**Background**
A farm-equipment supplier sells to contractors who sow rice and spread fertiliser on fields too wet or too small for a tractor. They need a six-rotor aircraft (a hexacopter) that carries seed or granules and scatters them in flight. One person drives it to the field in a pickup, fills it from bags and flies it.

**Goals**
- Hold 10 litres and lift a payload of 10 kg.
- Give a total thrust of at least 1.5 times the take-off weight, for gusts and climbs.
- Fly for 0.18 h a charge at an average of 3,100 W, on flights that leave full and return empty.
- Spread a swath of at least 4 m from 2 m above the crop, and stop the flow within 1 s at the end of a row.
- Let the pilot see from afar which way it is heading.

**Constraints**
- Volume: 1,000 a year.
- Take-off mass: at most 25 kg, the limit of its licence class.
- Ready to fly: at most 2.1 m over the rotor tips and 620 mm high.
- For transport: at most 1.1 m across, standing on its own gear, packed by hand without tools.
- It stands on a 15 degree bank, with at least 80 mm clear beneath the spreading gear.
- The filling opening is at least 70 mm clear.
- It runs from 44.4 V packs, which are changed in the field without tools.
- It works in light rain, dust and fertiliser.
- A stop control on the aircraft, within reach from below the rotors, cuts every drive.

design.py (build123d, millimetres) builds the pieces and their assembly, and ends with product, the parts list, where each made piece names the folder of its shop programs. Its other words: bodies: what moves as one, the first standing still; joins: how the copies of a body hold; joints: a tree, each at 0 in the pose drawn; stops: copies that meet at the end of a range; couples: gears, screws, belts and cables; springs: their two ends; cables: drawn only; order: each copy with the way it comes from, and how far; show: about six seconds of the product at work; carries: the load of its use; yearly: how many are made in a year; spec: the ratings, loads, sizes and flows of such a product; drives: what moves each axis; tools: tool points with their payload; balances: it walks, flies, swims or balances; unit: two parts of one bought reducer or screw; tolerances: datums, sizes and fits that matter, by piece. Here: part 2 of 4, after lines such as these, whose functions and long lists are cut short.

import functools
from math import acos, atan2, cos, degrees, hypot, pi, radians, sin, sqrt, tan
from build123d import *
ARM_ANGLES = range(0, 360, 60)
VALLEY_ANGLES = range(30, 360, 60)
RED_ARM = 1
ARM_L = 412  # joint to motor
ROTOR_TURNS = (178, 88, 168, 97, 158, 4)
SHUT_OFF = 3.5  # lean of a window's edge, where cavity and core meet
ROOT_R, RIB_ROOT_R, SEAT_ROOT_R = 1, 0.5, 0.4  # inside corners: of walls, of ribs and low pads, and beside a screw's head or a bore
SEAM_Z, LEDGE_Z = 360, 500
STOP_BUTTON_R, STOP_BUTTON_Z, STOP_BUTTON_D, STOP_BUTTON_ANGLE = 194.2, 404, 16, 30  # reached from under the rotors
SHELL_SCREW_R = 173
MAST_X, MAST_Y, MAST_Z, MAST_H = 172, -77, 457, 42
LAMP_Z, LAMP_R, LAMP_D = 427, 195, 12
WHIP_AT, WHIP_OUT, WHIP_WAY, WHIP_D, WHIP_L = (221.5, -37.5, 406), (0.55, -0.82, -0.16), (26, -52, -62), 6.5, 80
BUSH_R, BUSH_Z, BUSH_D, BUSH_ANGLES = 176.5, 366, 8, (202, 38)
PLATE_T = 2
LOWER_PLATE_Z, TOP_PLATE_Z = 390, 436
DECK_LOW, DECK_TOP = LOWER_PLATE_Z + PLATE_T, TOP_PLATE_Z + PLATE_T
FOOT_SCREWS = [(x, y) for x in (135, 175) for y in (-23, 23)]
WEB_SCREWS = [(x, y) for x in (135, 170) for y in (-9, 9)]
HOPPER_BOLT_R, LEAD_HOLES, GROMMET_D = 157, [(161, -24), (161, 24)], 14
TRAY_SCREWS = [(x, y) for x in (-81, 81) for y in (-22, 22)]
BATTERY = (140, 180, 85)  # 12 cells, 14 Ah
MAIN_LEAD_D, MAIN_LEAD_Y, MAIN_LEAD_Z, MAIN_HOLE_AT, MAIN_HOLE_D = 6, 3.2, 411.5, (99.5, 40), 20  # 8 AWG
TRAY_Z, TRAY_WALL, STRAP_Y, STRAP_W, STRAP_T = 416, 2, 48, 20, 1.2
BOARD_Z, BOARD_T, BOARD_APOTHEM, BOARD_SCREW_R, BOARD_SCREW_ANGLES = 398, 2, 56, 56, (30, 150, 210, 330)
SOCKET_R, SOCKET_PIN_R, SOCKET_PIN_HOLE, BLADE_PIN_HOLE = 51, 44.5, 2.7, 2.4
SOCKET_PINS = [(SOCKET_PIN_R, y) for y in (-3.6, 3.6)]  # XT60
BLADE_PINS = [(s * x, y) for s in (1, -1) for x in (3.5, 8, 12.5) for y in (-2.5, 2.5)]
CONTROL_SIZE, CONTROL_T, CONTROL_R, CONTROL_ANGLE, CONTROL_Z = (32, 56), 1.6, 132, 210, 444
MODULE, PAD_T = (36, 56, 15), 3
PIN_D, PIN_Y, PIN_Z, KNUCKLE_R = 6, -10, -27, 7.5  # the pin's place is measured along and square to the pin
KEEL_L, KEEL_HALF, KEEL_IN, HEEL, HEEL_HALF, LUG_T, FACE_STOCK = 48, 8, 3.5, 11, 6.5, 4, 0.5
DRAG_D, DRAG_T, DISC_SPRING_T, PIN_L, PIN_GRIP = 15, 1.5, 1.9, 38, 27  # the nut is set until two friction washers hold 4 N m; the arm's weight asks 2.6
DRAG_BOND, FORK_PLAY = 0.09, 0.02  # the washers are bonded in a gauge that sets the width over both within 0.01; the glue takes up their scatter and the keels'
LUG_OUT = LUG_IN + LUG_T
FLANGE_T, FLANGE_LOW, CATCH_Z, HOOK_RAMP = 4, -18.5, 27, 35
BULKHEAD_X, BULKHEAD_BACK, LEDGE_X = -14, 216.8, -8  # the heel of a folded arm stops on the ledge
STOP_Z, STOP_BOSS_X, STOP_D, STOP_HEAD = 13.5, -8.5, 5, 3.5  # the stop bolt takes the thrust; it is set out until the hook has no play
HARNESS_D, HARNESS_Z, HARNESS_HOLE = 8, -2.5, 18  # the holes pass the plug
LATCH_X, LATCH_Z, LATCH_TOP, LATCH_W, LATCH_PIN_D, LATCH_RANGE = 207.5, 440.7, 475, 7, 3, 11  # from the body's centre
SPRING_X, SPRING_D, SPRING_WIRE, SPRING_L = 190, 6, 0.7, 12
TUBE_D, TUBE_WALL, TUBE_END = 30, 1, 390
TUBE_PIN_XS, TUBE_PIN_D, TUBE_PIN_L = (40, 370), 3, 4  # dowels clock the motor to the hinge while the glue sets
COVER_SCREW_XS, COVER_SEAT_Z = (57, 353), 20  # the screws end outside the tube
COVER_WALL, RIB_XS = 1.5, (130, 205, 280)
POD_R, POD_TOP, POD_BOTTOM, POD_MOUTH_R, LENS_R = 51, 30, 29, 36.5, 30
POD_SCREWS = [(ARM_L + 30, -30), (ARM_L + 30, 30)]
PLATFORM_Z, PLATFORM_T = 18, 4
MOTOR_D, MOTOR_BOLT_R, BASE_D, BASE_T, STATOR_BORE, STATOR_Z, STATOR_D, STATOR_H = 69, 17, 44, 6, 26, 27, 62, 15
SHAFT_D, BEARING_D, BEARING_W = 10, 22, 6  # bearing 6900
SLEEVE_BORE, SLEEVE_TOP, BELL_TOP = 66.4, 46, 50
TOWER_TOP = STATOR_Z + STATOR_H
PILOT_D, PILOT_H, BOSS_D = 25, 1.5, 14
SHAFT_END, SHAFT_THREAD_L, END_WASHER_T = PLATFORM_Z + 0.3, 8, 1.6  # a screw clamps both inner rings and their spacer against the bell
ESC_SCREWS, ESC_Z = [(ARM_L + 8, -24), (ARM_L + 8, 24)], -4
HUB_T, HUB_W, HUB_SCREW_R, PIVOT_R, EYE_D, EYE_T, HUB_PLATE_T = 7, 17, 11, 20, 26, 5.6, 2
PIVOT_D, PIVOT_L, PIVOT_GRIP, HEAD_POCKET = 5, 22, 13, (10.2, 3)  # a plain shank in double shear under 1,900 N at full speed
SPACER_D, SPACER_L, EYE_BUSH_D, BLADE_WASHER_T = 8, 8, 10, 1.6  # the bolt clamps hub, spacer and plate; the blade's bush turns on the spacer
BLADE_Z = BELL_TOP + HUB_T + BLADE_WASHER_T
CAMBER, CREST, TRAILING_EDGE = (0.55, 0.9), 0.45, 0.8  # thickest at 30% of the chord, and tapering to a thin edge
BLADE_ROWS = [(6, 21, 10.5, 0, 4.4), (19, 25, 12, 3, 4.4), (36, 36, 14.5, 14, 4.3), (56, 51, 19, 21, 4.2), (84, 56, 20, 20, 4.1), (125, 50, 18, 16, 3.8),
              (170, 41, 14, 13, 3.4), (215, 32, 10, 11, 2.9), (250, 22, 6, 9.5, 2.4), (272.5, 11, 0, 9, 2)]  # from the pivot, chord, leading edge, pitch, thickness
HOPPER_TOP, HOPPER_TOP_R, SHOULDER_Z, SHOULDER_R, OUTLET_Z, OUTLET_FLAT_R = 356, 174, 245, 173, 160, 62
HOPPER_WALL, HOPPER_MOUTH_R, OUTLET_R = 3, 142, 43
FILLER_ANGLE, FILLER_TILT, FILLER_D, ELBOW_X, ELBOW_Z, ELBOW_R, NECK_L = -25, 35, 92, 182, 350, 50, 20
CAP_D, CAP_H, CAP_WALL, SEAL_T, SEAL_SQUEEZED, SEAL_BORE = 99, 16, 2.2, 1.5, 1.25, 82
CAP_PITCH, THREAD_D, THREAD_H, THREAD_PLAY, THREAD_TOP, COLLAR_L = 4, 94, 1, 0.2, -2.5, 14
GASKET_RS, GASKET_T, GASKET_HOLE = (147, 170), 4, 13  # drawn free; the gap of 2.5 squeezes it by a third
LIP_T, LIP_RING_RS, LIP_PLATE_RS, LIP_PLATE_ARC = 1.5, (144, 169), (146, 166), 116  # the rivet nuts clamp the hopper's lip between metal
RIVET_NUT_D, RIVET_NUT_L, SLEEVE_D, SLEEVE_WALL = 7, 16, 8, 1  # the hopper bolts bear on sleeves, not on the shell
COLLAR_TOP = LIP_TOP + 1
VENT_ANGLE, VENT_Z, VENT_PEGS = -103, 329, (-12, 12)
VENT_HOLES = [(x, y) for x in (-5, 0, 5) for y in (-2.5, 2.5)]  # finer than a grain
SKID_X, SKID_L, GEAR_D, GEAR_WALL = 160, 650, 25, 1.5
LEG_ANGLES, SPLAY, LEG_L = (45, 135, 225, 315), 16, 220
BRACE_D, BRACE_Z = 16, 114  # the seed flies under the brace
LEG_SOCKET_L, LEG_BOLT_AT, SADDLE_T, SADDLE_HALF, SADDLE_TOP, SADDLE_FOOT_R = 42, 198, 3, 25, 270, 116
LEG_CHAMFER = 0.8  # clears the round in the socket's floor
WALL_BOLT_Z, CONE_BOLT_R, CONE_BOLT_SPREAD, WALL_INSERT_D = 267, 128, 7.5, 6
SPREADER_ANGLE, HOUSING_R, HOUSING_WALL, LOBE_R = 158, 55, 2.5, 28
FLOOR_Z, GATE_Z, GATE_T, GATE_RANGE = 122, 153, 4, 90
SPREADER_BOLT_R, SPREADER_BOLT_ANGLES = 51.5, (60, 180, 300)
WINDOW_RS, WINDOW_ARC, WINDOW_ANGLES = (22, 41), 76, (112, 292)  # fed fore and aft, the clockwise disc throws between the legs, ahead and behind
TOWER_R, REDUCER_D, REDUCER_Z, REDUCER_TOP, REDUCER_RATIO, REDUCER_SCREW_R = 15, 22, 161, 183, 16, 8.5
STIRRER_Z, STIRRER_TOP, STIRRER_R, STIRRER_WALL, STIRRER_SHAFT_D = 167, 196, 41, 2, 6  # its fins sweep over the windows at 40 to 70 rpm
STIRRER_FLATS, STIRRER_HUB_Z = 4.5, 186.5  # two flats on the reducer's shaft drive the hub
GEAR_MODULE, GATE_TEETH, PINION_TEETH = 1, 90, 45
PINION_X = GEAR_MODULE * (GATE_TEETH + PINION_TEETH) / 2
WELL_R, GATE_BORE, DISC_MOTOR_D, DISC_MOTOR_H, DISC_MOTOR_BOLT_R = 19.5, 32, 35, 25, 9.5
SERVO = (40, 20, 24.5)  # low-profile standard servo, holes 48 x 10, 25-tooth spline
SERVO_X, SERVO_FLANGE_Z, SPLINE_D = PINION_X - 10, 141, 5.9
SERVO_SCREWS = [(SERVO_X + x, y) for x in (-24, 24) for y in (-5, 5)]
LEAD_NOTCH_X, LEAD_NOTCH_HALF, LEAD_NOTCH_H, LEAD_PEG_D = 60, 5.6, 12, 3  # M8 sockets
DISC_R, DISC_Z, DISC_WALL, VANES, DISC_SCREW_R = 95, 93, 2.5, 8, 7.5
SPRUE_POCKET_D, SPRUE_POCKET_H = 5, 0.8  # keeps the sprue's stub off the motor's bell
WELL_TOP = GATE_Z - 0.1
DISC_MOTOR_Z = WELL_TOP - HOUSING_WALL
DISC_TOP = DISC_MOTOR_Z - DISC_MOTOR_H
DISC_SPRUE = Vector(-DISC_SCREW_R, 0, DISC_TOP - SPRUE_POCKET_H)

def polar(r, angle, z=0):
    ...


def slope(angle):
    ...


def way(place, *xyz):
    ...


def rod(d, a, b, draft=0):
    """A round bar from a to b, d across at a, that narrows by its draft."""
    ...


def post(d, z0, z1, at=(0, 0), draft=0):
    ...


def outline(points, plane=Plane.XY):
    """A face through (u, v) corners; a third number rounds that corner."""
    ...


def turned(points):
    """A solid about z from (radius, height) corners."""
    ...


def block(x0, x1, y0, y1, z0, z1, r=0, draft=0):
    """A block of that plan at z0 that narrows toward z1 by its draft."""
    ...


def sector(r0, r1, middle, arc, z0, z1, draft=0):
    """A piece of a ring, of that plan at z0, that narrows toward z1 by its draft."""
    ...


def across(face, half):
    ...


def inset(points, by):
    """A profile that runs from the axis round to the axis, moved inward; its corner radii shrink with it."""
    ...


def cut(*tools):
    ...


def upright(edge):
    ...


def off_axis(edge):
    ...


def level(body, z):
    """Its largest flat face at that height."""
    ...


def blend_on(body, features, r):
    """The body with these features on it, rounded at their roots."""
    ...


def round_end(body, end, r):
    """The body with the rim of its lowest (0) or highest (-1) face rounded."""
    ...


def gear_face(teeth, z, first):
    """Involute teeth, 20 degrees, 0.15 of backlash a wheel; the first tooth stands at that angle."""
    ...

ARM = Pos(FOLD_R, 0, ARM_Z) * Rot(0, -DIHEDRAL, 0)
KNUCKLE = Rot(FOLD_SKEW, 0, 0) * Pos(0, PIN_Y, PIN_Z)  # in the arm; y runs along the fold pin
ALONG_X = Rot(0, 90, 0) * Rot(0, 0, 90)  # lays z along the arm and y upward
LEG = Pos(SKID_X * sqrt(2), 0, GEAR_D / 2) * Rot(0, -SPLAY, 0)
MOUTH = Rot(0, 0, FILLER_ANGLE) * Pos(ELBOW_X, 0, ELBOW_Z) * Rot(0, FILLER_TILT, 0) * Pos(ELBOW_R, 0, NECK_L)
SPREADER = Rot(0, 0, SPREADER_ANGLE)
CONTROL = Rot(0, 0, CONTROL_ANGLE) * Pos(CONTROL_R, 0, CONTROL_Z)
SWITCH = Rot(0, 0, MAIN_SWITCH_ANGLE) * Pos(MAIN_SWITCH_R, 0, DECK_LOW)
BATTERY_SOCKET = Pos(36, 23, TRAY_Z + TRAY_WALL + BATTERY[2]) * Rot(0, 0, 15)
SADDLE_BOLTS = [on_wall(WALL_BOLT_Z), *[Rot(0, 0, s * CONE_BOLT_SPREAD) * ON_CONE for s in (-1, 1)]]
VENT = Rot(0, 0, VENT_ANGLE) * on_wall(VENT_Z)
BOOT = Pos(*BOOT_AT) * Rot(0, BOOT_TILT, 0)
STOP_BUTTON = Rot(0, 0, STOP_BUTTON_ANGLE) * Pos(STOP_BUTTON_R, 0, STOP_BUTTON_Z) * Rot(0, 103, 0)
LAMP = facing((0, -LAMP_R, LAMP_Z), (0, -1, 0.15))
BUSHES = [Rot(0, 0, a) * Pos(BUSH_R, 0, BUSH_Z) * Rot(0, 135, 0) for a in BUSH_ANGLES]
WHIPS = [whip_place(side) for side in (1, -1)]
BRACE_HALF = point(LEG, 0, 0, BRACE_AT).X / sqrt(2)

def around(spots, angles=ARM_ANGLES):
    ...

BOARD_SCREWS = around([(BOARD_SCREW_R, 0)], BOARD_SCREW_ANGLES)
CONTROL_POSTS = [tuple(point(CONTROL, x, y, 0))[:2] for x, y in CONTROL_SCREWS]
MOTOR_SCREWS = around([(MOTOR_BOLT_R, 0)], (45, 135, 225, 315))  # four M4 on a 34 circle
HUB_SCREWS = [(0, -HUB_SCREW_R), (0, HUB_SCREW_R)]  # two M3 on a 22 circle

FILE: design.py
def make_motor_bell(cast=False):
    r, spigot, stock = MOTOR_D / 2, SLEEVE_BORE / 2 - 0.03, 0.4 * cast
    with BuildPart() as bell:
        revolve(outline([(0, TOWER_TOP), (6.6, TOWER_TOP), (6.8, TOWER_TOP + 1.5), (14.5, TOWER_TOP + 1.5), (15, BELL_TOP - 3, 1), (r - 3.3, BELL_TOP - 3, 1), (r - 3, SLEEVE_TOP - 2),
                         (spigot + stock / 2, SLEEVE_TOP - 2), (spigot + stock, SLEEVE_TOP), (r, SLEEVE_TOP), (r - 0.07, BELL_TOP, 1.5), (0, BELL_TOP)], Plane.XZ), Axis.Z)
        cut(*[sector(17.5, 29, a, 42, BELL_TOP + 1, BELL_TOP - 4, 5) for a in ARM_ANGLES])  # cooling windows
        if cast:
            cut(post(SHAFT_D - 0.6, BELL_TOP + 1, TOWER_TOP - 1, draft=3.5), post(SHAFT_D + 1, BELL_TOP, BELL_TOP - 1, draft=45))
        else:
            cut(post(SHAFT_D, TOWER_TOP - 1, BELL_TOP + 1), post(SHAFT_D + 1, BELL_TOP, BELL_TOP - 1, draft=45), *[post(3, TOWER_TOP, BELL_TOP + 1, at) for at in HUB_SCREWS])
    return bell.part


PIVOTS = [(PIVOT_R, 0), (-PIVOT_R, 0)]


def head_pockets():
    return [post(HEAD_POCKET[0], HEAD_POCKET[1], -0.5, at, -5) for at in PIVOTS]


def make_propeller_hub(cast=False):
    with BuildPart() as hub:
        with BuildSketch() as plan:
            SlotOverall(2 * PIVOT_R + HUB_W, HUB_W)
            Circle(HUB_SCREW_R + 5)
            fillet(plan.vertices().filter_by(lambda v: 10 < abs(v.X) < 15 and abs(v.Y) > 5), 4)
        extrude(amount=HUB_T, taper=2.5)
        cut(*head_pockets())
        if cast:
            cut(post(BOSS_D - 0.5, HUB_T + 0.5, -0.5, draft=4))
        else:
            cut(post(BOSS_D, -1, HUB_T + 1), *[post(3.4, -1, HUB_T + 1, at) for at in HUB_SCREWS], *[post(PIVOT_D, -1, HUB_T + 1, at) for at in PIVOTS])
    return hub.part


def make_hub_plate():
    with BuildPart() as plate:
        with BuildSketch():
            SlotOverall(2 * PIVOT_R + 15, 15)
            Circle(3, mode=Mode.SUBTRACT)
            with Locations(*PIVOTS):
                Circle(PIVOT_D / 2, mode=Mode.SUBTRACT)
        extrude(amount=HUB_PLATE_T)
    return plate.part


def blade_curve(row, hand, face):
    """From leading to trailing edge: the blade's back (1), its mean line (0) or its face (-1). The root stays oval."""
    x, chord, lead, pitch, thick = row
    shaped = min(pitch / 10, 1)
    front, crest, rear = (Vector(x, hand * y, EYE_T / 2 + y * slope(pitch)) for y in (lead, lead - chord * (1 - shaped * (1 - CREST)), lead - chord))
    lifts = [Vector(0, 0, camber * shaped * thick + face * (thick * 2 / 3 - TRAILING_EDGE / 12)) for camber in CAMBER]
    return [front, front + lifts[0], crest + lifts[1], rear + (0, 0, face * TRAILING_EDGE / 2)]


def aerofoil(row, hand):
    back, face = blade_curve(row, hand, 1), blade_curve(row, hand, -1)
    return Wire([Edge.make_bezier(*back), Edge.make_line(back[-1], face[-1]), Edge.make_bezier(*face[::-1])])


def make_blade(hand):
    with BuildPart() as blade:
        add(Solid.make_loft([aerofoil(row, hand) for row in BLADE_ROWS]))
        add([post(EYE_D, EYE_T / 2, z, draft=0.6) for z in (0, EYE_T)])
        cut(post(EYE_BUSH_D - 0.08, -1, EYE_T + 1))
    return blade.part


def make_blade_anticlockwise():
    return make_blade(1)


def make_blade_clockwise():
    return make_blade(-1)


# Hopper and landing gear

HOPPER_PROFILE = [(0, OUTLET_Z), (OUTLET_FLAT_R, OUTLET_Z, 8), (SHOULDER_R, SHOULDER_Z, 18), (HOPPER_TOP_R, HOPPER_TOP, 7), (0, HOPPER_TOP)]
SPREADER_BOLTS = around([(SPREADER_BOLT_R, 0)], SPREADER_BOLT_ANGLES)


def bowl(e):
    return turned(inset(HOPPER_PROFILE, e))


def hopper_body(e, neck):
    """The closed tank with its filler elbow along +x, e inside the skin."""
    d, z = FILLER_D - 2 * e, ELBOW_Z - ELBOW_R
    end = Rot(0, 0, -FILLER_ANGLE) * MOUTH
    elbow = Solid.revolve(Face(Wire.make_circle(d / 2, Plane((ELBOW_X, 0, z), z_dir=(1, 0, 0)))), 90 - FILLER_TILT, Axis((ELBOW_X, 0, ELBOW_Z), (0, -1, 0)))
    spout = rod(d, (ELBOW_X - 40, 0, z), (ELBOW_X, 0, z)).fuse(elbow, end * post(d, -NECK_L, neck))
    return (Rot(0, 0, 180) * bowl(e)).fuse(spout)


def hopper_holes():
    """Place and size of each drilled hole; z points out of the wall."""
    holes = [(Pos(polar(HOPPER_BOLT_R, a, HOPPER_TOP)), RIVET_NUT_D) for a in VALLEY_ANGLES]
    holes += [(Rot(0, 0, a) * place, WALL_INSERT_D) for a in LEG_ANGLES for place in SADDLE_BOLTS]
    holes += [(SPREADER * Pos(x, y, OUTLET_Z) * Rot(180, 0, 0), WALL_INSERT_D) for x, y in SPREADER_BOLTS]
    return [(Rot(0, 0, -FILLER_ANGLE) * place, d) for place, d in holes + [(VENT * Pos(x, 0, 0), 4) for x in VENT_PEGS] + [(VENT * Pos(x, y, 0), 1.5) for x, y in VENT_HOLES]]


def make_hopper():
    with BuildPart() as hopper:
        add(hopper_body(0, -COLLAR_L))
        room = hopper_body(HOPPER_WALL, 1 - COLLAR_L)
        cut(room.fillet(HOPPER_WALL, [e for e in room.edges() if e.geom_type == GeomType.BSPLINE and abs(hypot(*tuple(e @ 0.5)[:2]) - HOPPER_TOP_R) < 5]))
        cut(post(2 * HOPPER_MOUTH_R, HOPPER_TOP - 5, HOPPER_TOP + 1), post(2 * OUTLET_R, OUTLET_Z - 1, OUTLET_Z + 5))
        cut(*[place * post(d, -HOPPER_WALL - 1, 1) for place, d in hopper_holes()])
    return hopper.part


def make_hopper_gasket():
    with BuildPart() as gasket:
        with BuildSketch():
            Circle(GASKET_RS[1])
            Circle(GASKET_RS[0], mode=Mode.SUBTRACT)
            with PolarLocations(HOPPER_BOLT_R, 6, 30):
                Circle(GASKET_HOLE / 2, mode=Mode.SUBTRACT)
        extrude(amount=GASKET_T)
    return gasket.part


def make_lip_ring():
    with BuildPart() as ring:
        with BuildSketch():
            Circle(LIP_RING_RS[1])
            Circle(LIP_RING_RS[0], mode=Mode.SUBTRACT)
            with PolarLocations(HOPPER_BOLT_R, 6, 30):
                Circle(RIVET_NUT_D / 2, mode=Mode.SUBTRACT)
        extrude(amount=LIP_T)
    return ring.part


def make_lip_plate():
    """A third of a ring, so that it passes the hopper's mouth."""
    with BuildPart() as plate:
        add(sector(*LIP_PLATE_RS, 0, LIP_PLATE_ARC, 0, LIP_T))
        fillet(plate.edges().filter_by(Axis.Z), 3)
        cut(*[post(RIVET_NUT_D, 0, LIP_T, polar(HOPPER_BOLT_R, a)) for a in (-30, 30)])
    return plate.part


def make_bolt_sleeve():
    return make_ring(SLEEVE_D - 2 * SLEEVE_WALL, SLEEVE_D, LOWER_PLATE_Z - COLLAR_TOP)


def thread_ridge(root_r, height, top, turns):
    """A right-hand ridge that winds down from height top; it stands out of that radius, or into it."""
    base = root_r - 0.3 * (1 if height > 0 else -1)
    section = outline([(base, -1.2), (root_r + height, -0.35), (root_r + height, 0.35), (base, 1.2)], Plane.XZ)
    turn = Solid.sweep(section, Edge.make_helix(CAP_PITCH, CAP_PITCH, root_r), is_frenet=True)
    return [Pos(0, 0, top - CAP_PITCH * (k + 1)) * turn for k in range(turns)]


def make_filler_collar():
    """z = 0 at the mouth; the spigot is spin-welded into the hopper's elbow."""
    r, bore = THREAD_D / 2 - THREAD_H - THREAD_PLAY, FILLER_D / 2 - HOPPER_WALL
    with BuildPart() as collar:
        revolve(outline([(r - 0.5, 0), (r, -0.5), (r, -COLLAR_L), (bore - 0.1, -COLLAR_L), (bore - 0.1, -COLLAR_L - 2.2), (bore - 0.6, -COLLAR_L - 3), (bore - 2, -COLLAR_L - 3),
                         (bore - 1.9, 2.4 - COLLAR_L), (r - 2.9, 3.4 - COLLAR_L), (r - 2.7, 0)], Plane.XZ), Axis.Z)
        add(thread_ridge(r, THREAD_H + THREAD_PLAY, THREAD_TOP, 2))
    return collar.part


def make_filler_cap():
    r, bore, low = CAP_D / 2, THREAD_D / 2 + THREAD_PLAY, CAP_WALL - CAP_H
    with BuildPart() as cap:
        revolve(outline([(0, CAP_WALL), (r - 0.2, CAP_WALL, 3), (r, low), (bore + 0.6, low), (bore + 0.14, low + 0.6), (bore - 0.06, 0), (0, 0)], Plane.XZ), Axis.Z)
        add([post(3, low, -1, polar(r - 0.4, a), 2) for a in range(0, 360, 20)])  # grip ribs
        add(thread_ridge(bore, -THREAD_H + 0.15, THREAD_TOP - SEAL_SQUEEZED - 1.3, 1))  # bears under the collar's ridge
    return cap.part


def make_cap_seal():
    with BuildPart() as seal:
        with BuildSketch():
            Circle(THREAD_D / 2 + THREAD_PLAY)
            Circle(SEAL_BORE / 2, mode=Mode.SUBTRACT)
        extrude(amount=SEAL_T)
    return seal.part


def make_vent_cover():
    with BuildPart() as vent:
        add(block(-20, 20, -7.5, 7.5, 0, 4.5, 4, 6))
        cut(block(-18.4, 24, -5.9, 5.9, -0.1, 3, 2.4, 6))  # open downward
        add([post(3.9, 0, z, (x, 0), draft) for x in VENT_PEGS for z, draft in ((-HOPPER_WALL, 2), (3.5, -0.6))])  # these locate it for the hot plate
        cut(*[post(1.6, -HOPPER_WALL - 0.1, 2.5, (x, 0), 1) for x in VENT_PEGS])
    return vent.part


def on_leg(shape):
    return LEG.inverse() * shape


def make_leg_socket(moulded=False):
    """z runs up the leg from the skid's axis."""
    saddle = on_leg((Rot(0, 0, 180) * bowl(-SADDLE_T)) & block(SADDLE_FOOT_R, 200, -40, 40, 180, 320)) & block(-70, 50, -SADDLE_HALF, SADDLE_HALF, 180, SADDLE_TOP, draft=3)
    with BuildPart() as socket:
        add(blend_on(saddle, [post(GEAR_D + 6.2, LEG_L - LEG_SOCKET_L, LEG_L + 24, draft=-0.6)], SADDLE_T / 2))
        cut(on_leg(Rot(0, 0, 180) * bowl(0)))
        cut(round_end(post(GEAR_D + 0.2, LEG_L, LEG_L - LEG_SOCKET_L - 1, draft=-0.55), -1, ROOT_R), round_end(post(GEAR_D - 2, LEG_L + 3, LEG_L + 40, draft=-1), 0, SADDLE_T / 2))
        if not moulded:
            cut(rod(4.2, (0, -20, LEG_BOLT_AT), (0, 20, LEG_BOLT_AT)), *[on_leg(place * post(4.5, -1, SADDLE_T + 1)) for place in SADDLE_BOLTS])
    return socket.part


def skid_way(hand):
    return way((Rot(0, 0, 45 * hand) * LEG).inverse(), 0, 1, 0)


def make_leg(hand):
    """z runs up from the skid's axis; the foot is notched to the skid."""
    along = skid_way(hand) * 20
    with BuildPart() as leg:
        with BuildSketch(Plane.XY.offset(4)):
            Circle(GEAR_D / 2)
            Circle(GEAR_D / 2 - GEAR_WALL, mode=Mode.SUBTRACT)
        extrude(amount=LEG_L - 4)
        chamfer(leg.faces().sort_by(Axis.Z)[-1].outer_wire().edges(), LEG_CHAMFER)
        cut(rod(GEAR_D, -along, along), rod(4.2, (0, -20, LEG_BOLT_AT), (0, 20, LEG_BOLT_AT)))
    return leg.part


def make_leg_right():
    return make_leg(1)


def make_leg_left():
    return make_leg(-1)


def make_skid():
    with BuildPart() as skid:
        with BuildSketch(Plane.XZ):
            Circle(GEAR_D / 2)
            Circle(GEAR_D / 2 - GEAR_WALL, mode=Mode.SUBTRACT)
        extrude(amount=SKID_L / 2, both=True)
        cut(*[post(4, 0, GEAR_D, (0, s * (SKID_X - 2))) for s in (-1, 1)])  # vents under the legs
    return skid.part


def brace_notches():
    """Middle and direction of the two legs that the brace is notched to."""
    return [(Vector(s * BRACE_HALF, 0, 0), way(Rot(0, 0, a) * LEG, 0, 0, 1)) for s, a in ((-1, 225), (1, 315))]


def make_cross_brace():
    with BuildPart() as brace:
        with BuildSketch(Plane.YZ):
            Circle(BRACE_D / 2)
            Circle(BRACE_D / 2 - GEAR_WALL, mode=Mode.SUBTRACT)
        extrude(amount=BRACE_HALF - 7, both=True)
        cut(*[rod(GEAR_D, at - up * 20, at + up * 20) for at, up in brace_notches()])
        cut(post(3, -BRACE_D, 0))  # vent
    return brace.part


# Spreader

def casing(e, z0, z1, draft):
    """The spreader's plan, a drum with a lobe, e inside the skin at z0."""
    def ring(z, k):
        r, lobe = HOUSING_R - k, LOBE_R - k
        x = sqrt(r * r - lobe * lobe)
        return Wire([Edge.make_three_point_arc((x, lobe, z), (-r, 0, z), (x, -lobe, z)), Edge.make_line((x, -lobe, z), (PINION_X, -lobe, z)),
                     Edge.make_three_point_arc((PINION_X, -lobe, z), (PINION_X + lobe, 0, z), (PINION_X, lobe, z)), Edge.make_line((PINION_X, lobe, z), (x, lobe, z))])
    return Solid.make_loft([ring(z0, e), ring(z1, e + abs(z1 - z0) * slope(draft))], ruled=True)


def reducer_tower(e):
    """It stands between the windows and holds the stirrer's reducer; e inside its skin."""
    r, low, top = TOWER_R - e, OUTLET_Z - 1 - 4 * e, REDUCER_TOP + HOUSING_WALL - e
    return turned([(0, low), (r + (top - low) * slope(0.75), low), (r, top, 3 - e), (0, top)])


REDUCER_SCREWS = [(-REDUCER_SCREW_R, 0), (REDUCER_SCREW_R, 0)]
LEAD_NAMES = ("Servo", "Spreader")
LEAD_SOCKETS = [SPREADER * Pos(LEAD_NOTCH_X, s * LOBE_R, FLOOR_Z + HOUSING_WALL) * Rot(0, 0, 90 - 90 * s) for s in (1, -1)]  # servo, disc motor


def notch(e, y0, y1, low=0, lean=2):
    """The seat of a lead's socket, e wider, standing on z = 0."""
    head, top = LEAD_NOTCH_HALF + e, LEAD_NOTCH_H + e
    foot = head + (top - low) * slope(lean)
    return Solid.extrude(outline([(-foot, low), (foot, low), (head, top, 2), (-head, top, 2)], Plane.XZ.offset(-y0)), (0, y1 - y0, 0))


def lead_notches():
    return [SPREADER.inverse() * place * notch(0, -5, 3, -0.5, SHUT_OFF) for place in LEAD_SOCKETS]


def spline(e, z0, z1):
    """The servo's 25 teeth, e fuller."""
    return Solid.extrude(outline([tuple(polar(SPLINE_D / 2 + e - 0.25 * (n % 2), 7.2 * n))[:2] for n in range(50)], Plane.XY.offset(z0)), (0, 0, z1 - z0))


def make_spreader_housing():
    low = FLOOR_Z + HOUSING_WALL
    with BuildPart() as housing:
        add(casing(0, low, OUTLET_Z, 0.75))
        cut(casing(HOUSING_WALL, low, OUTLET_Z - HOUSING_WALL, 0.75))
        middle = casing(HOUSING_WALL / 2, low - 1, OUTLET_Z + 1, 0.75)
        add([post(9, low, OUTLET_Z, at, 0.6).cut(middle) for at in SPREADER_BOLTS])
        add([post(8, low, OUTLET_Z - 1, at, -0.6) & casing(1, low - 1, OUTLET_Z, 0.75) for at in SPREADER_BOLTS])
        add([reducer_tower(0), post(GATE_BORE - 3.6, OUTLET_Z - 1, WELL_TOP + 2.3, draft=1)])  # the spigot centres it in the base
        under, over = level(housing, OUTLET_Z - HOUSING_WALL), level(housing, OUTLET_Z)
        beside_bosses = housing.edges().filter_by(lambda e: upright(e) and WINDOW_RS[1] < off_axis(e) < HOUSING_R - 2 and e.center().X < WINDOW_RS[1])
        beside_lobe = housing.edges().filter_by(lambda e: upright(e) and abs(off_axis(e) - HOUSING_R) < 1 and e.center().X > WINDOW_RS[1])
        fillet([*under.edges(), *over.inner_wires()[0].edges(), *beside_bosses, *beside_lobe], HOUSING_WALL / 2)
        cut(reducer_tower(HOUSING_WALL), post(10, REDUCER_TOP - 1, REDUCER_TOP + 4), *[post(3.4, REDUCER_TOP - 1, REDUCER_TOP + 4, at) for at in REDUCER_SCREWS])
        cut(*[sector(*WINDOW_RS, a, WINDOW_ARC, OUTLET_Z - 4, OUTLET_Z + 0.5) for a in WINDOW_ANGLES])
        cut(*[post(4.3, OUTLET_Z + 1, low - 1, at, -0.55) for at in SPREADER_BOLTS], *lead_notches())
    return housing.part


def motor_well(e, low):
    return turned([(0, low), (WELL_R + 0.5 + e, low), (WELL_R + e, DISC_MOTOR_Z + e * 1.25, 1 + e), (0, DISC_MOTOR_Z + e * 1.25)])


DISC_MOTOR_SCREWS = around([(DISC_MOTOR_BOLT_R, 0)], (45, 135, 225, 315))  # four M3 on a 19 circle
DISC_SCREWS = around([(DISC_SCREW_R, 0)], (0, 120, 240))
LEAD_WINDOW = Rot(0, 0, -8)


def lead_window():
    return LEAD_WINDOW * block(WELL_R - 2.5, WELL_R + 4, -2.8, 2.8, DISC_MOTOR_Z - 7, WELL_TOP + 1, draft=-SHUT_OFF)


def chute(r0, r1, middle, arc, z0, z1, corner):
    body = sector(r0, r1, middle, arc, z0, z1, 0.6)
    return body.fillet(corner, body.edges().filter_by(upright))


def make_spreader_base():
    top = FLOOR_Z + HOUSING_WALL
    with BuildPart() as base:
        add(casing(-1.5, FLOOR_Z, top, 0.6))
        chutes = [chute(WELL_R - 5, WINDOW_RS[1] + 4.2, a, WINDOW_ARC + 20, top - 0.5, WELL_TOP - 0.5, ROOT_R + HOUSING_WALL) for a in WINDOW_ANGLES]
        add(blend_on(motor_well(2, FLOOR_Z), chutes, ROOT_R))
        add([post(5.8, SERVO_FLANGE_Z, top - 0.5, at, -0.75) for at in SERVO_SCREWS])
        fillet([edge for wire in level(base, top).inner_wires() for edge in wire.edges()], ROOT_R)
        cut(*[chute(WELL_R + 2.2, WINDOW_RS[1] + 2, a, WINDOW_ARC + 9, WELL_TOP, FLOOR_Z - 1, HOUSING_WALL / 2) for a in WINDOW_ANGLES])
        cut(motor_well(0, FLOOR_Z - 1))
        add(turned([(GATE_BORE / 2 - 1.8, WELL_TOP - 1), (GATE_BORE / 2, WELL_TOP - 1), (GATE_BORE / 2, WELL_TOP + 3), (GATE_BORE / 2 - 0.5, WELL_TOP + 3.8), (GATE_BORE / 2 - 1.6, WELL_TOP + 3.8)]))
        fillet(base.edges().filter_by_position(Axis.Z, WELL_TOP - 0.01, WELL_TOP + 0.01).filter_by(lambda e: off_axis(e) < GATE_BORE / 2 + 0.1), SEAT_ROOT_R)
        cut(*[post(2.5, SERVO_FLANGE_Z + 0.1, top, at, 0.6) for at in SERVO_SCREWS])
        cut(lead_window(), *[SPREADER.inverse() * place * post(LEAD_PEG_D, 1, -4, (0, -1.5)) for place in LEAD_SOCKETS])
        cut(*[post(3.4, DISC_MOTOR_Z - 1, WELL_TOP + 1, at) for at in DISC_MOTOR_SCREWS], post(8, DISC_MOTOR_Z - 1, WELL_TOP + 1))
        cut(*[post(4.3, FLOOR_Z - 1, top + 1, at) for at in SPREADER_BOLTS])
    return base.part


def make_seed_gate():
    with BuildPart() as gate:
        extrude(gear_face(GATE_TEETH, 0, 0), GATE_T, dir=(0, 0, 1))
        cut(post(GATE_BORE + 0.4, -1, GATE_T + 1), *[sector(*WINDOW_RS, a - GATE_RANGE, WINDOW_ARC, GATE_T + 0.5, -1, -1.5) for a in WINDOW_ANGLES])
    return gate.part


def make_gate_pinion():
    with BuildPart() as pinion:
        extrude(gear_face(PINION_TEETH, 0, 0), GATE_T, dir=(0, 0, 1))
        add(post(10.5, 1, -3, draft=2))
        cut(spline(0.03, -4, 0.5), post(3.2, 0, GATE_T), post(7, 2, GATE_T + 1, draft=-2))
        cut(turned([(7, 2.2), (18, 2.2), (18.3, GATE_T + 1), (6.7, GATE_T + 1)]))
    return pinion.part


def d_shaft(d, flat, z0, z1):
    return post(d, z0, z1) & block(-d, flat, -d, d, z0, z1)


def stirrer_shaft(play, z0, z1):
    d, flat = STIRRER_SHAFT_D + play, (STIRRER_FLATS + play) / 2
    return post(d, z0, z1) & block(-flat, flat, -d, d, z0, z1)


def stirrer_hood(e, low):
    """It sheds the seed off the tower; e outside its room."""
    r = TOWER_R + 1.2 + e
    return turned([(0, low), (r + 0.4, low), (r, REDUCER_TOP + 5.5 + e / 2, 3 + e), (8, STIRRER_TOP - 2 + e), (0, STIRRER_TOP - 2 + e)])


def make_stirrer():
    r, z = STIRRER_R, STIRRER_Z
    fin = outline([(TOWER_R, z), (r, z), (r - 1, STIRRER_TOP, 2), (r - 8, STIRRER_TOP, 2), (r - 10, z + 12, 3), (TOWER_R, z + 16)], Plane.XZ)
    with BuildPart() as stirrer:
        add(stirrer_hood(STIRRER_WALL, z))
        add([Rot(0, 0, a) * (across(fin, 3) & block(0, r + 5, -1.6, 1.6, z, STIRRER_TOP + 1, draft=0.6)) for a in (0, 180)])
        cut(stirrer_hood(0, z - 1))
        add(post(9.6, STIRRER_TOP - 1, STIRRER_HUB_Z, draft=1))
        cut(stirrer_shaft(0.05, REDUCER_TOP, STIRRER_TOP - 2), post(3.2, REDUCER_TOP, STIRRER_TOP + 1))
    return stirrer.part


DISC_PROFILE = [(0, DISC_TOP), (13, DISC_TOP), (14, DISC_TOP - 6), (40, DISC_Z + DISC_WALL, 12), (DISC_R + 5, DISC_Z + DISC_WALL)]


def make_spreader_disc():
    under = [(p[0], p[1], *p[2:]) for p in inset(DISC_PROFILE, -DISC_WALL)]
    vane = outline([(17, DISC_TOP - 9), (45, DISC_TOP - 13, 20), (DISC_R - 1, DISC_Z + 10, 3), (DISC_R - 0.5, DISC_Z + 1), (40, DISC_Z + 1)], Plane.XZ)
    with BuildPart() as disc:
        revolve(outline([*DISC_PROFILE[:-1], (DISC_R - 0.2, DISC_Z + DISC_WALL), (DISC_R, DISC_Z), *under[-2::-1]], Plane.XZ), Axis.Z)
        blade = across(vane, 3) & block(0, DISC_R + 5, -1, 1, DISC_Z, DISC_TOP, draft=0.75)
        add([Rot(0, 0, 360 * k / VANES) * blade for k in range(VANES)])
        add(post(SPRUE_POCKET_D - 1, DISC_SPRUE.Z - DISC_WALL, DISC_SPRUE.Z - 1, DISC_SPRUE, -45))  # keeps the wall even under the pocket
        cut(post(SPRUE_POCKET_D, DISC_SPRUE.Z, DISC_TOP + 1, DISC_SPRUE, -45))
        cut(post(6.1, DISC_TOP - 4, DISC_TOP + 1), *[post(3.2, DISC_TOP - 4, DISC_TOP + 1, at) for at in DISC_SCREWS])
    return disc.part


# Bought parts

def hexagon(across_flats, z0, z1):
    return Solid.extrude(outline([tuple(polar(across_flats / sqrt(3), a))[:2] for a in ARM_ANGLES], Plane.XY.offset(z0)), (0, 0, z1 - z0))


def make_ring(bore, outside, thick):
    with BuildPart() as ring:
        add(post(outside, 0, thick))
        cut(post(bore, 0, thick))
    return ring.part


def shank(d, length):
    return [(0, -length), (0.39 * d, -length), (d / 2, 0.12 * d - length), (d / 2, 0)]


def make_button_screw(d, length):
    r, h = 0.95 * d, 0.55 * d
    with BuildPart() as screw:
        revolve(outline([*shank(d, length), (r, 0), (r, 0.15 * h), (0.75 * r, 0.72 * h, 0.8 * d), (0.42 * r, h), (0, h)], Plane.XZ), Axis.Z)
        cut(hexagon(0.62 * d, 0.4 * h, h))
    return screw.part


def make_cap_screw(d, length, head):
    with BuildPart() as screw:
        revolve(outline([*shank(d, length), (head / 2, 0), (head / 2, 0.9 * d), (head / 2 - 0.1 * d, d), (0, d)], Plane.XZ), Axis.Z)
        cut(hexagon(d - 1, 0.45 * d, d))
    return screw.part


def make_tapping_screw():
    with BuildPart() as screw:
        revolve(outline([(0, -9.5), (0.3, -9.5), (1.45, -7.2), (1.45, 0), (2.75, 0), (2.75, 1.4), (1.8, 2.4), (0, 2.4)], Plane.XZ), Axis.Z)
        cut(block(-1.5, 1.5, -0.3, 0.3, 1.2, 3), block(-0.3, 0.3, -1.5, 1.5, 1.2, 3))
    return screw.part


def make_hex_bolt(d, length, flats, head):
    with BuildPart() as bolt:
        revolve(outline([*shank(d, length), (0, 0)], Plane.XZ), Axis.Z)
        add(hexagon(flats, 0, head))
    return bolt.part


def make_nut(d, flats, height, collar=0):
    """The collar holds a lock nut's nylon ring."""
    with BuildPart() as nut:
        add(hexagon(flats, 0, height))
        if collar:
            add(post(0.94 * flats, height, height + collar, draft=18))
        cut(post(d, 0, height + collar))
    return nut.part


def make_collared_nut(bore, collar, thick, body, length):
    with BuildPart() as nut:
        add([post(collar, 0, thick), post(body, -length, 0)])
        cut(post(bore, -length, thick))
    return nut.part


def make_insert(d, length):
    with BuildPart() as insert:
        add(post(d + 1, -length, 0))
        cut(post(d, -length, 0))
    return insert.part


def make_bearing_ring(bore, outside):
    with BuildPart() as ring:
        add(post(outside, 0, BEARING_W))
        cut(post(bore, 0, BEARING_W))
        chamfer(ring.edges().filter_by(GeomType.CIRCLE).filter_by(lambda e: round(2 * e.radius, 3) in (SHAFT_D, BEARING_D)), 0.3)
    return ring.part


def make_dowel(d, length):
    c = d / 10
    with BuildPart() as dowel:
        revolve(outline([(0, 0), (d / 2 - c, 0), (d / 2, c), (d / 2, length - c), (d / 2 - c, length), (0, length)], Plane.XZ), Axis.Z)
    return dowel.part


def make_fold_pin():
    with BuildPart() as pin:
        add(make_hex_bolt(PIN_D, PIN_L, 10, 4))
        cut(Pos(0, 0, -PIN_GRIP) * make_ring(PIN_D - 0.02, PIN_D + 1, PIN_GRIP))  # ground shank
    return pin.part


def make_friction_washer():
    with BuildPart() as washer:
        add(make_ring(PIN_D + 0.2, DRAG_D, DRAG_T))
        chamfer(washer.edges().group_by(Axis.Z)[-1].sort_by(SortBy.LENGTH)[-1], 0.4)
    return washer.part

def make_disc_spring():
    with BuildPart() as spring:
        revolve(outline([(3.2, DISC_SPRING_T - 1.5), (7, 0), (7, 1.5), (3.2, DISC_SPRING_T)], Plane.XZ), Axis.Z)
    return spring.part


def make_arm_grommet():
    r = HARNESS_HOLE / 2
    with BuildPart() as grommet:
        revolve(outline([(5, -1.5, 1), (r + 1.2, -1.5, 0.5), (r + 1.2, 0), (r, 0), (r, FLANGE_T), (r + 1.2, FLANGE_T), (r + 0.5, FLANGE_T + 1.5), (5, FLANGE_T + 1.5, 1)], Plane.XZ), Axis.Z)
    return grommet.part


def make_cable_grip():
    r, bore = HARNESS_HOLE / 2, HARNESS_D / 2 - 0.1
    with BuildPart() as grip:
        revolve(outline([(bore, -9), (r - 1, -9), (r + 0.5, -6), (r - 0.05, -6), (r - 0.05, 0), (r + 1, 0), (r + 1, 2), (bore, 2)], Plane.XZ), Axis.Z)
    return grip.part


def make_stator():
    z0, z1, r = STATOR_Z, TOWER_TOP, STATOR_D / 2
    with BuildPart() as stator:
        add(post(37, z0, z1))
        tooth = block(18, r - 1.5, -1.4, 1.4, z0, z1).fuse(sector(r - 1.8, r, 0, 12, z0, z1),
                                                           Solid.extrude(outline([(19, -2.2), (r - 2.2, -3.5), (r - 2.2, 3.5), (19, 2.2)], Plane.XY.offset(z0 - 2.5)), (0, 0, STATOR_H + 5)))
        add([Rot(0, 0, 15 * k) * tooth for k in range(24)])
        cut(post(STATOR_BORE, z0, z1), post(STATOR_BORE + 1, z0, z0 + 1, draft=45))
    return stator.part


def make_magnet_ring():
    with BuildPart() as ring:
        add(post(MOTOR_D, STATOR_Z - 1.5, SLEEVE_TOP))
        cut(post(SLEEVE_BORE, STATOR_Z - 2, SLEEVE_TOP))
        add([sector(STATOR_D / 2 + 0.4, SLEEVE_BORE / 2 + 0.3, 360 * k / 28, 10.5, STATOR_Z, TOWER_TOP) for k in range(28)])
    return ring.part


ESC_X, PHASE_X, PHASE_YS = ARM_L - 10, ARM_L + 26, (-6, 0, 6)


def phase_nose(e):
    corners = [(-9 - e, -3), (9 + e, -3), (9 + e, 1), (7, 3), (-9 - e, 3)]  # MR60, keyed by its bevel
    return Solid.extrude(outline(corners, Plane.YZ.offset(PHASE_X)), (-8, 0, 0))


def make_rotor_controller():
    with BuildPart() as esc:
        add(block(ESC_X, ESC_X + 40, -18, 18, ESC_Z - 14, ESC_Z, 3))
        add(block(ESC_SCREWS[0][0] - 5, ESC_SCREWS[0][0] + 5, -29, 29, ESC_Z - 2, ESC_Z, 4))
        add([block(ESC_X + 2, PHASE_X - 12, y - 0.6, y + 0.6, ESC_Z, ESC_Z + 6) for y in range(-12, 13, 4)])
        add(post(14, ESC_Z - 14, ESC_Z - 18, (ARM_L + 2, 0), 30))  # lamp
        add(block(PHASE_X - 10, PHASE_X, -10.3, 10.3, ESC_Z, 4.2))
        cut(*[post(3.4, ESC_Z - 3, ESC_Z + 1, at) for at in ESC_SCREWS], phase_nose(0))
    return esc.part


def make_phase_plug():
    with BuildPart() as plug:
        add([phase_nose(0.02), block(PHASE_X, PHASE_X + 9, -10.3, 10.3, -3.8, 3.8, 1)])
    return plug.part


def make_arm_socket():
    with BuildPart() as socket:
        add([block(-9, 9, -8, 8, 0, 8.3), *[post(SOCKET_PIN_HOLE - 0.2, 0, -BOARD_T - 1, (x - SOCKET_R, y)) for x, y in SOCKET_PINS]])
        cut(plug_nose())
    return socket.part


def plug_nose(half=7):
    return Solid.extrude(outline([(-half, 1), (half, 1), (half, 5.5), (5.2, 7.3), (-half, 7.3)], Plane.YZ.offset(2)), (7, 0, 0))  # XT60, keyed by its bevel


def make_arm_plug():
    with BuildPart() as plug:
        add([plug_nose(7.02), block(9, 21, -8, 8, 0.2, 8.3, 1)])
    return plug.part


def battery_nose(e=0):
    x, y = 11 + e, 5.5 + e
    return Solid.extrude(outline([(-x, -y, 2), (x, -y, 2), (x, 2), (x - 3.5, y), (-x, y, 2)]), (0, 0, -12))


def make_battery_plug():
    """An elbow plug; it goes into the top of the battery by hand, after the straps."""
    with BuildPart() as plug:
        add([block(-14, 14, -9, 9, 0, 13, 3), battery_nose(0.02)])
        chamfer(plug.edges().group_by(Axis.Z)[0], 0.8)
    return plug.part


def make_power_terminal():
    with BuildPart() as terminal:
        add(block(-15, 15, -7.5, 7.5, BOARD_Z + BOARD_T, MAIN_LEAD_Z + 3.5, 1))
        add([post(BLADE_PIN_HOLE - 0.2, BOARD_Z - 1, BOARD_Z + BOARD_T, at) for at in BLADE_PINS])
    return terminal.part


def make_stop_button():
    r = STOP_BUTTON_D / 2
    with BuildPart() as button:
        revolve(outline([(0, -22), (r - 1, -22), (r - 0.05, -8), (r + 0.5, -3), (r - 0.05, -3), (r - 0.05, 0.6), (r + 2, 0.6), (r + 2, 2.5), (r - 1, 2.5), (r - 1, 5.5, 1.5), (0, 6)], Plane.XZ), Axis.Z)
    return button.part


def make_battery():
    x, y, z = BATTERY[0] / 2, BATTERY[1] / 2, TRAY_Z + TRAY_WALL
    with BuildPart() as battery:
        add(block(-x, x, -y, y, z, z + BATTERY[2], 15))
        fillet(battery.edges().group_by(Axis.Z)[-1], 4)
        top = z + BATTERY[2]
        add(across(outline([(-50, top), (-42, top), (-38, top + 16, 4), (38, top + 16, 4), (42, top), (50, top), (44, top + 22, 8), (-44, top + 22, 8)], Plane.XZ), 9))  # handle
        cut(BATTERY_SOCKET * battery_nose())
    return battery.part


def make_battery_strap():
    x, top = BATTERY[0] / 2, TRAY_Z + TRAY_WALL + BATTERY[2]
    loop = lambda e: across(outline([(-x - e, TRAY_Z - e, 1 + e), (x + e, TRAY_Z - e, 1 + e), (x + e, top + e, 4 + e), (-x - e, top + e, 4 + e)], Plane.XZ), STRAP_W / 2)
    with BuildPart() as strap:
        add(loop(STRAP_T))
        cut(loop(0))
    return strap.part


PORT_YS, PORT_DEPTH, DECK_PLUG_H = (-20, -10, 0, 10, 20), 4, 9


def make_module(size, ports):
    """A cased board with plain sockets in its lid."""
    x, y, h = size[0] / 2, size[1] / 2, size[2]
    with BuildPart() as module:
        add(block(-x, x, -y, y, 0, h, 3))
        chamfer(module.edges().group_by(Axis.Z)[-1], 1)
        cut(*[block(-5, 5, p - 2.5, p + 2.5, h - PORT_DEPTH, h) for p in ports])
    return module.part


def make_deck_plug():
    with BuildPart() as plug:
        add(block(-5.02, 5.02, -2.5, 2.5, 0, DECK_PLUG_H))
        chamfer(plug.edges().group_by(Axis.Z)[0], 0.4)
    return plug.part


DISC_ESC = (26, 44, 10)


def make_antenna_stalk():
    with BuildPart() as stalk:
        revolve(outline([(1.2, -6), (2.5, -6), (2.5, 0), (5, 0), (5, 3), (3.5, 6), (3.5, MAST_H - 3), (1.2, MAST_H - 3)], Plane.XZ), Axis.Z)
    return stalk.part


def make_satellite_antenna():
    with BuildPart() as antenna:
        revolve(outline([(3.55, MAST_H - 7), (14, MAST_H - 7, 1.5), (14, MAST_H - 1, 3), (0, MAST_H), (0, MAST_H - 3), (3.55, MAST_H - 3)], Plane.XZ), Axis.Z)
    return antenna.part


def make_whip_antenna():
    lean = way(WHIPS[0].inverse(), *WHIP_WAY)
    knee = Vector(0, 0, 9)
    with BuildPart() as whip:
        revolve(outline([(0, -6), (WHIP_D / 2 - 0.3, -6), (WHIP_D / 2 + 0.8, -3), (WHIP_D / 2, -3), (WHIP_D / 2, 0.7), (7.5, 0.7), (8, 15, 5), (0, 15)], Plane.XZ), Axis.Z)
        add(rod(8, knee, knee + lean * WHIP_L, 1))
    return whip.part


def make_status_lamp():
    with BuildPart() as lamp:
        revolve(outline([(0, -10), (LAMP_D / 2 - 0.05, -10), (LAMP_D / 2 - 0.05, 0.4), (8.5, 0.4), (8, 3.5, 2.5), (0, 4.5)], Plane.XZ), Axis.Z)
    return lamp.part


def make_cable_bush():
    r = BUSH_D / 2
    with BuildPart() as bush:
        revolve(outline([(2.2, -4.2), (r, -4.2), (r + 0.9, -2.6), (r, -2.6), (r, 0.3), (r + 1.3, 0.3), (r + 1, 1.6), (2.2, 1.6)], Plane.XZ), Axis.Z)
    return bush.part


def make_plate_grommet(hole, bore):
    r, b = hole / 2, bore / 2
    with BuildPart() as grommet:
        revolve(outline([(b, -1.5, 0.7), (r + 1.5, -1.5, 0.7), (r + 1.5, 0), (r, 0), (r, PLATE_T), (r + 1.5, PLATE_T), (r + 1.5, PLATE_T + 1.5, 0.7), (b, PLATE_T + 1.5, 0.7)], Plane.XZ), Axis.Z)
    return grommet.part


def make_skid_plug():
    r = GEAR_D / 2 - GEAR_WALL
    with BuildPart() as plug:
        revolve(outline([(0, 0), (r - 2, 0), (r - 2, -14), (r - 0.6, -14), *[(r + e, z + dz) for z in (-13, -9, -5) for e, dz in ((0.3, 0.6), (0.3, 1.4), (-0.4, 1.4), (-0.4, 3.4))], (r - 0.4, 0), (GEAR_D / 2, 0), (GEAR_D / 2, 5, 4), (0, 5.5)], Plane.XZ), Axis.Z)
    return plug.part


def spreader_nose(e):
    z = LEAD_NOTCH_H / 2
    return rod(6 + e, (0, 0, z), (0, 7, z)) & block(-4, 4, -1, 8, 0, z + 2.4)  # keyed by its flat


def make_spreader_socket():
    """Its peg stands in the base, and the housing's wall comes down between its flanges."""
    z = LEAD_NOTCH_H / 2
    with BuildPart() as socket:
        add([notch(-0.12, -3, 0.3), notch(1.3, -4.2, -2.9), notch(1.3, 0.2, 1.4), rod(8, (0, 1.4, z), (0, 7, z)), post(LEAD_PEG_D + 0.05, 0, -HOUSING_WALL, (0, -1.5))])
        cut(spreader_nose(0))
    return socket.part


def make_spreader_plug():
    z = LEAD_NOTCH_H / 2
    with BuildPart() as plug:
        add([rod(10, (0, 2, z), (0, 12, z)), rod(9, (0, 12, z), (0, 28, z), 4)])
        cut(rod(8.1, (0, 1, z), (0, 7, z)))
        add(spreader_nose(0.04))
    return plug.part


SERVO_TOP = FLOOR_Z + HOUSING_WALL + SERVO[2]


def make_servo_case():
    x, y = SERVO[0] / 2, SERVO[1] / 2
    with BuildPart() as servo:
        add(block(SERVO_X - x, SERVO_X + x, -y, y, SERVO_TOP - SERVO[2] + 0.3, SERVO_TOP, 1.5))
        add(block(SERVO_X - 27, SERVO_X + 27, 1 - y, y - 1, SERVO_FLANGE_Z, SERVO_FLANGE_Z + 2.5, 1.5))
        cut(post(8.1, SERVO_TOP - 6, SERVO_TOP, (PINION_X, 0)), *[post(3.4, SERVO_FLANGE_Z, SERVO_FLANGE_Z + 3, at) for at in SERVO_SCREWS])
    return servo.part


def make_servo_output():
    with BuildPart() as output:
        add([post(8, SERVO_TOP - 6, SERVO_TOP + 0.5), spline(0, SERVO_TOP, GATE_Z + 0.5)])
        cut(post(3, GATE_Z - 6, GATE_Z + 1))
    return output.part


def make_disc_motor_stator():
    with BuildPart() as stator:
        add([post(DISC_MOTOR_D - 2, DISC_MOTOR_Z - 5.5, DISC_MOTOR_Z), post(28, DISC_TOP + 6, DISC_MOTOR_Z - 5)])
        cut(post(4.05, DISC_TOP, DISC_MOTOR_Z), *[post(3, DISC_MOTOR_Z - 5, DISC_MOTOR_Z, at) for at in DISC_MOTOR_SCREWS])
    return stator.part


def make_disc_motor_rotor():
    with BuildPart() as rotor:
        add(post(DISC_MOTOR_D, DISC_TOP, DISC_MOTOR_Z - 6))
        cut(post(28.6, DISC_TOP + 5.5, DISC_MOTOR_Z), *[post(3, DISC_TOP, DISC_TOP + 5, at) for at in DISC_SCREWS])
        add([post(4, DISC_TOP, DISC_MOTOR_Z + 4), d_shaft(4, 1.5, DISC_MOTOR_Z + 4, REDUCER_Z + 6), post(6, DISC_TOP - 2, DISC_TOP), post(6, DISC_MOTOR_Z + 0.05, DISC_MOTOR_Z + 1)])
    return rotor.part


def make_reducer_case():
    with BuildPart() as case:
        add([post(REDUCER_D, REDUCER_Z, REDUCER_TOP), post(9.9, REDUCER_TOP, REDUCER_TOP + 2)])
        cut(post(6.5, REDUCER_Z, REDUCER_Z + 1), post(8.1, REDUCER_Z + 0.9, REDUCER_Z + 8.1), post(4.1, REDUCER_Z, REDUCER_TOP), post(STIRRER_SHAFT_D + 0.1, REDUCER_TOP - 8, REDUCER_TOP + 2),
            post(10.1, REDUCER_TOP - 8.1, REDUCER_TOP - 5.9), *[post(3, REDUCER_TOP - 5, REDUCER_TOP, at) for at in REDUCER_SCREWS])
    return case.part


def make_reducer_input():
    with BuildPart() as sun:
        add([post(6.4, REDUCER_Z, REDUCER_Z + 1), post(8, REDUCER_Z + 1, REDUCER_Z + 8)])
        cut(d_shaft(4.04, 1.52, REDUCER_Z, REDUCER_Z + 7), post(5, REDUCER_Z, REDUCER_Z + 1, draft=45))
    return sun.part


def make_reducer_output():
    top = STIRRER_TOP - 2
    with BuildPart() as output:
        add([post(STIRRER_SHAFT_D, REDUCER_TOP - 8, REDUCER_TOP + 3), stirrer_shaft(0, REDUCER_TOP + 3, top), post(4, REDUCER_Z + 8.5, REDUCER_TOP - 8),
             post(10, REDUCER_TOP - 8, REDUCER_TOP - 6)])
        cut(post(3, top - 6, top))
    return output.part


# Where each copy stands

HERE, FLIP = Location(), Rot(180, 0, 0)
SPOKES = [Rot(0, 0, a) for a in ARM_ANGLES]
ARMS = [spoke * ARM for spoke in SPOKES]
FOLD_AXES = [arm * KNUCKLE * Rot(-90, 0, 0) for arm in ARMS]
MOTORS = [arm * Pos(ARM_L, 0, 0) for arm in ARMS]
ROTORS = [motor * Rot(0, 0, turn - a) for motor, turn, a in zip(MOTORS, ROTOR_TURNS, ARM_ANGLES)]
BLADES = [[rotor * Rot(0, 0, t) * Pos(PIVOT_R, 0, BLADE_Z) for t in (0, 180)] for rotor in ROTORS]
LEGS = [Rot(0, 0, a) * LEG for a in LEG_ANGLES]
WHITE_ARMS = [k for k in range(6) if k != RED_ARM]
CLOCKWISE = (0, 2, 4)
MASTS = [Pos(s * MAST_X, MAST_Y, MAST_Z) for s in (1, -1)]
MODULES = {"Flight controller": Pos(-108, 0, 0), "Radio": Pos(0, 128, 0) * Rot(0, 0, 90), "Satellite receiver": Pos(0, -128, 0) * Rot(0, 0, 90)}
WALL_BOLTS = [Rot(0, 0, a) * place for a in LEG_ANGLES for place in SADDLE_BOLTS]
LEG_BOLTS = [leg * Pos(0, 0, LEG_BOLT_AT) * Rot(90, 0, 0) for leg in LEGS]
LEG_SOCKET_R = GEAR_D / 2 + 3.35
SHELL_SCREWS = around([(SHELL_SCREW_R, 0)], VALLEY_ANGLES)
HOPPER_BOLTS = around([(HOPPER_BOLT_R, 0)], VALLEY_ANGLES)


def spots(points, z, frame=HERE, turn=HERE):
    return [frame * Pos(x, y, z) * turn for x, y in points]


def each(frames, *places):
    return [frame * place for frame in frames for place in places]


cover_seat = COVER_SEAT_Z + COVER_WALL

PLACES = {
    "Lower shell": [HERE], "Upper shell": [HERE], "Battery hatch": [HERE], "Hatch gasket": [Pos(0, 0, LEDGE_Z)], "Latch boot": each(SPOKES, BOOT),
    "Battery tray": [HERE], "Battery": [HERE], "Battery plug": [BATTERY_SOCKET], "Main switch": [SWITCH], "Stop button": [STOP_BUTTON], "Power terminal": [HERE],
    "Lower plate": [Pos(0, 0, LOWER_PLATE_Z)], "Top plate": [Pos(0, 0, TOP_PLATE_Z)],
    "Battery strap": [Pos(0, y, 0) for y in (-STRAP_Y, STRAP_Y)],
    "Power board": [Pos(0, 0, BOARD_Z)], "Spreader board": [CONTROL],
    "Arm socket": each(SPOKES, Pos(SOCKET_R, 0, BOARD_Z + BOARD_T)), "Arm plug": each(SPOKES, Pos(SOCKET_R, 0, BOARD_Z + BOARD_T)),
    "Standoff": spots(BOARD_SCREWS, LOWER_PLATE_Z) + spots(CONTROL_POSTS, TOP_PLATE_Z),
    "Board screw": spots(BOARD_SCREWS, BOARD_Z + BOARD_T) + spots(CONTROL_POSTS, CONTROL_Z + CONTROL_T),
    "Clinch nut": spots(SHELL_SCREWS + TRAY_SCREWS, TOP_PLATE_Z, turn=FLIP),
    "Deck screw": spots(SHELL_SCREWS + TRAY_SCREWS, DECK_TOP + 2),
    "Module pad": each(MODULES.values(), Pos(0, 0, DECK_TOP)),
    **{name: [place * Pos(0, 0, DECK_TOP + PAD_T)] for name, place in MODULES.items()},
    "Power module": [Pos(108, 0, DECK_TOP)], "Disc controller": [Rot(0, 0, CONTROL_ANGLE - 180) * Pos(CONTROL_R, 0, DECK_TOP)],
    "Stalk insert": MASTS, "Antenna stalk": MASTS, "Satellite antenna": MASTS, "Whip antenna": WHIPS, "Status lamp": [LAMP], "Cable bush": BUSHES,
    "Plate grommet": spots(around(LEAD_HOLES[:1], [210]) + around(LEAD_HOLES[1:], [30]), LOWER_PLATE_Z), "Main grommet": spots([MAIN_HOLE_AT], TOP_PLATE_Z),
    "Deck plug": spots([(0, y) for y in PORT_YS[::2]], DECK_TOP + PAD_T + MODULE[2] - PORT_DEPTH, MODULES["Satellite receiver"]),
    "Root block": SPOKES, "Latch": SPOKES, "Latch spring": each(SPOKES, Pos(SPRING_X, 0, TOP_PLATE_Z)),
    "Latch pin": each(SPOKES, Pos(LATCH_X, 8, LATCH_Z) * Rot(90, 0, 0)), "Fold pin": each(FOLD_AXES, FLIP * Pos(0, 0, LUG_OUT)),
    "Friction washer": each(FOLD_AXES, *[turn * Pos(0, 0, KEEL_HALF + DRAG_BOND) for turn in (HERE, FLIP)]), "Disc spring": each(FOLD_AXES, Pos(0, 0, LUG_OUT)),
    "Fold nut": each(FOLD_AXES, Pos(0, 0, LUG_OUT + DISC_SPRING_T)),
    "Stop bolt": each(ARMS, Pos(-STOP_HEAD, 0, STOP_Z) * ALONG_X), "Stop nut": each(ARMS, Pos(STOP_BOSS_X, 0, STOP_Z) * ALONG_X),
    "Cable grip": each(ARMS, Pos(BULKHEAD_X, 0, HARNESS_Z) * ALONG_X), "Arm grommet": each(ARMS, Pos(0, 0, HARNESS_Z) * ALONG_X),
    "Tube pin": each(ARMS, *[Pos(x, TUBE_D / 2 - TUBE_WALL, 0) * Rot(-90, 0, 0) for x in TUBE_PIN_XS]),
    "Frame screw": each(SPOKES, *spots(FOOT_SCREWS, LOWER_PLATE_Z, turn=FLIP)) + each(SPOKES, *spots(WEB_SCREWS, DECK_TOP)),
    "Arm root": ARMS, "Arm tube": ARMS, "Motor mount": ARMS, "Rotor controller": ARMS, "Phase plug": ARMS,
    "Upper cover": [ARMS[k] for k in WHITE_ARMS], "Lower cover": [ARMS[k] for k in WHITE_ARMS],
    "Red upper cover": [ARMS[RED_ARM]], "Red lower cover": [ARMS[RED_ARM]],
    "Pod lens": each(MOTORS, Pos(0, 0, -POD_BOTTOM)),
    "Cover screw": each(ARMS, *[turn * Pos(x, 0, cover_seat) for turn in (HERE, FLIP) for x in COVER_SCREW_XS]),
    "Pod screw": each(ARMS, *spots(POD_SCREWS, -COVER_WALL, turn=FLIP)), "Pod insert": each(ARMS, *spots(POD_SCREWS, 0, turn=FLIP)),
    "Controller screw": each(ARMS, *spots(ESC_SCREWS, ESC_Z - 2, turn=FLIP)),
    "Motor screw": each(MOTORS, *spots(MOTOR_SCREWS, PLATFORM_Z - PLATFORM_T, turn=FLIP)),
    "Motor base": MOTORS, "Stator": MOTORS, "Magnet ring": ROTORS, "Motor bell": ROTORS, "Motor shaft": ROTORS,
    "Bearing outer ring": each(MOTORS, Pos(0, 0, PLATFORM_Z), Pos(0, 0, TOWER_TOP - BEARING_W)),
    "Bearing inner ring": each(ROTORS, Pos(0, 0, PLATFORM_Z), Pos(0, 0, TOWER_TOP - BEARING_W)),
    "Bearing spacer": each(ROTORS, Pos(0, 0, PLATFORM_Z + BEARING_W)),
    "Shaft washer": each(ROTORS, Pos(0, 0, PLATFORM_Z) * FLIP), "Shaft screw": each(ROTORS, Pos(0, 0, PLATFORM_Z - END_WASHER_T) * FLIP),
    "Propeller hub": each(ROTORS, Pos(0, 0, BELL_TOP)), "Hub screw": each(ROTORS, *spots(HUB_SCREWS, BELL_TOP + HUB_T)),
    "Blade washer": each(ROTORS, *spots(PIVOTS, BELL_TOP + HUB_T)), "Wave washer": each(ROTORS, *spots(PIVOTS, BLADE_Z + EYE_T - 0.2)),
    "Pivot spacer": each(ROTORS, *spots(PIVOTS, BELL_TOP + HUB_T)), "Eye bush": [place for pair in BLADES for place in pair],
    "Hub plate": each(ROTORS, Pos(0, 0, BELL_TOP + HUB_T + SPACER_L)), "Blade bolt": each(ROTORS, *spots(PIVOTS, BELL_TOP + HEAD_POCKET[1], turn=FLIP)),
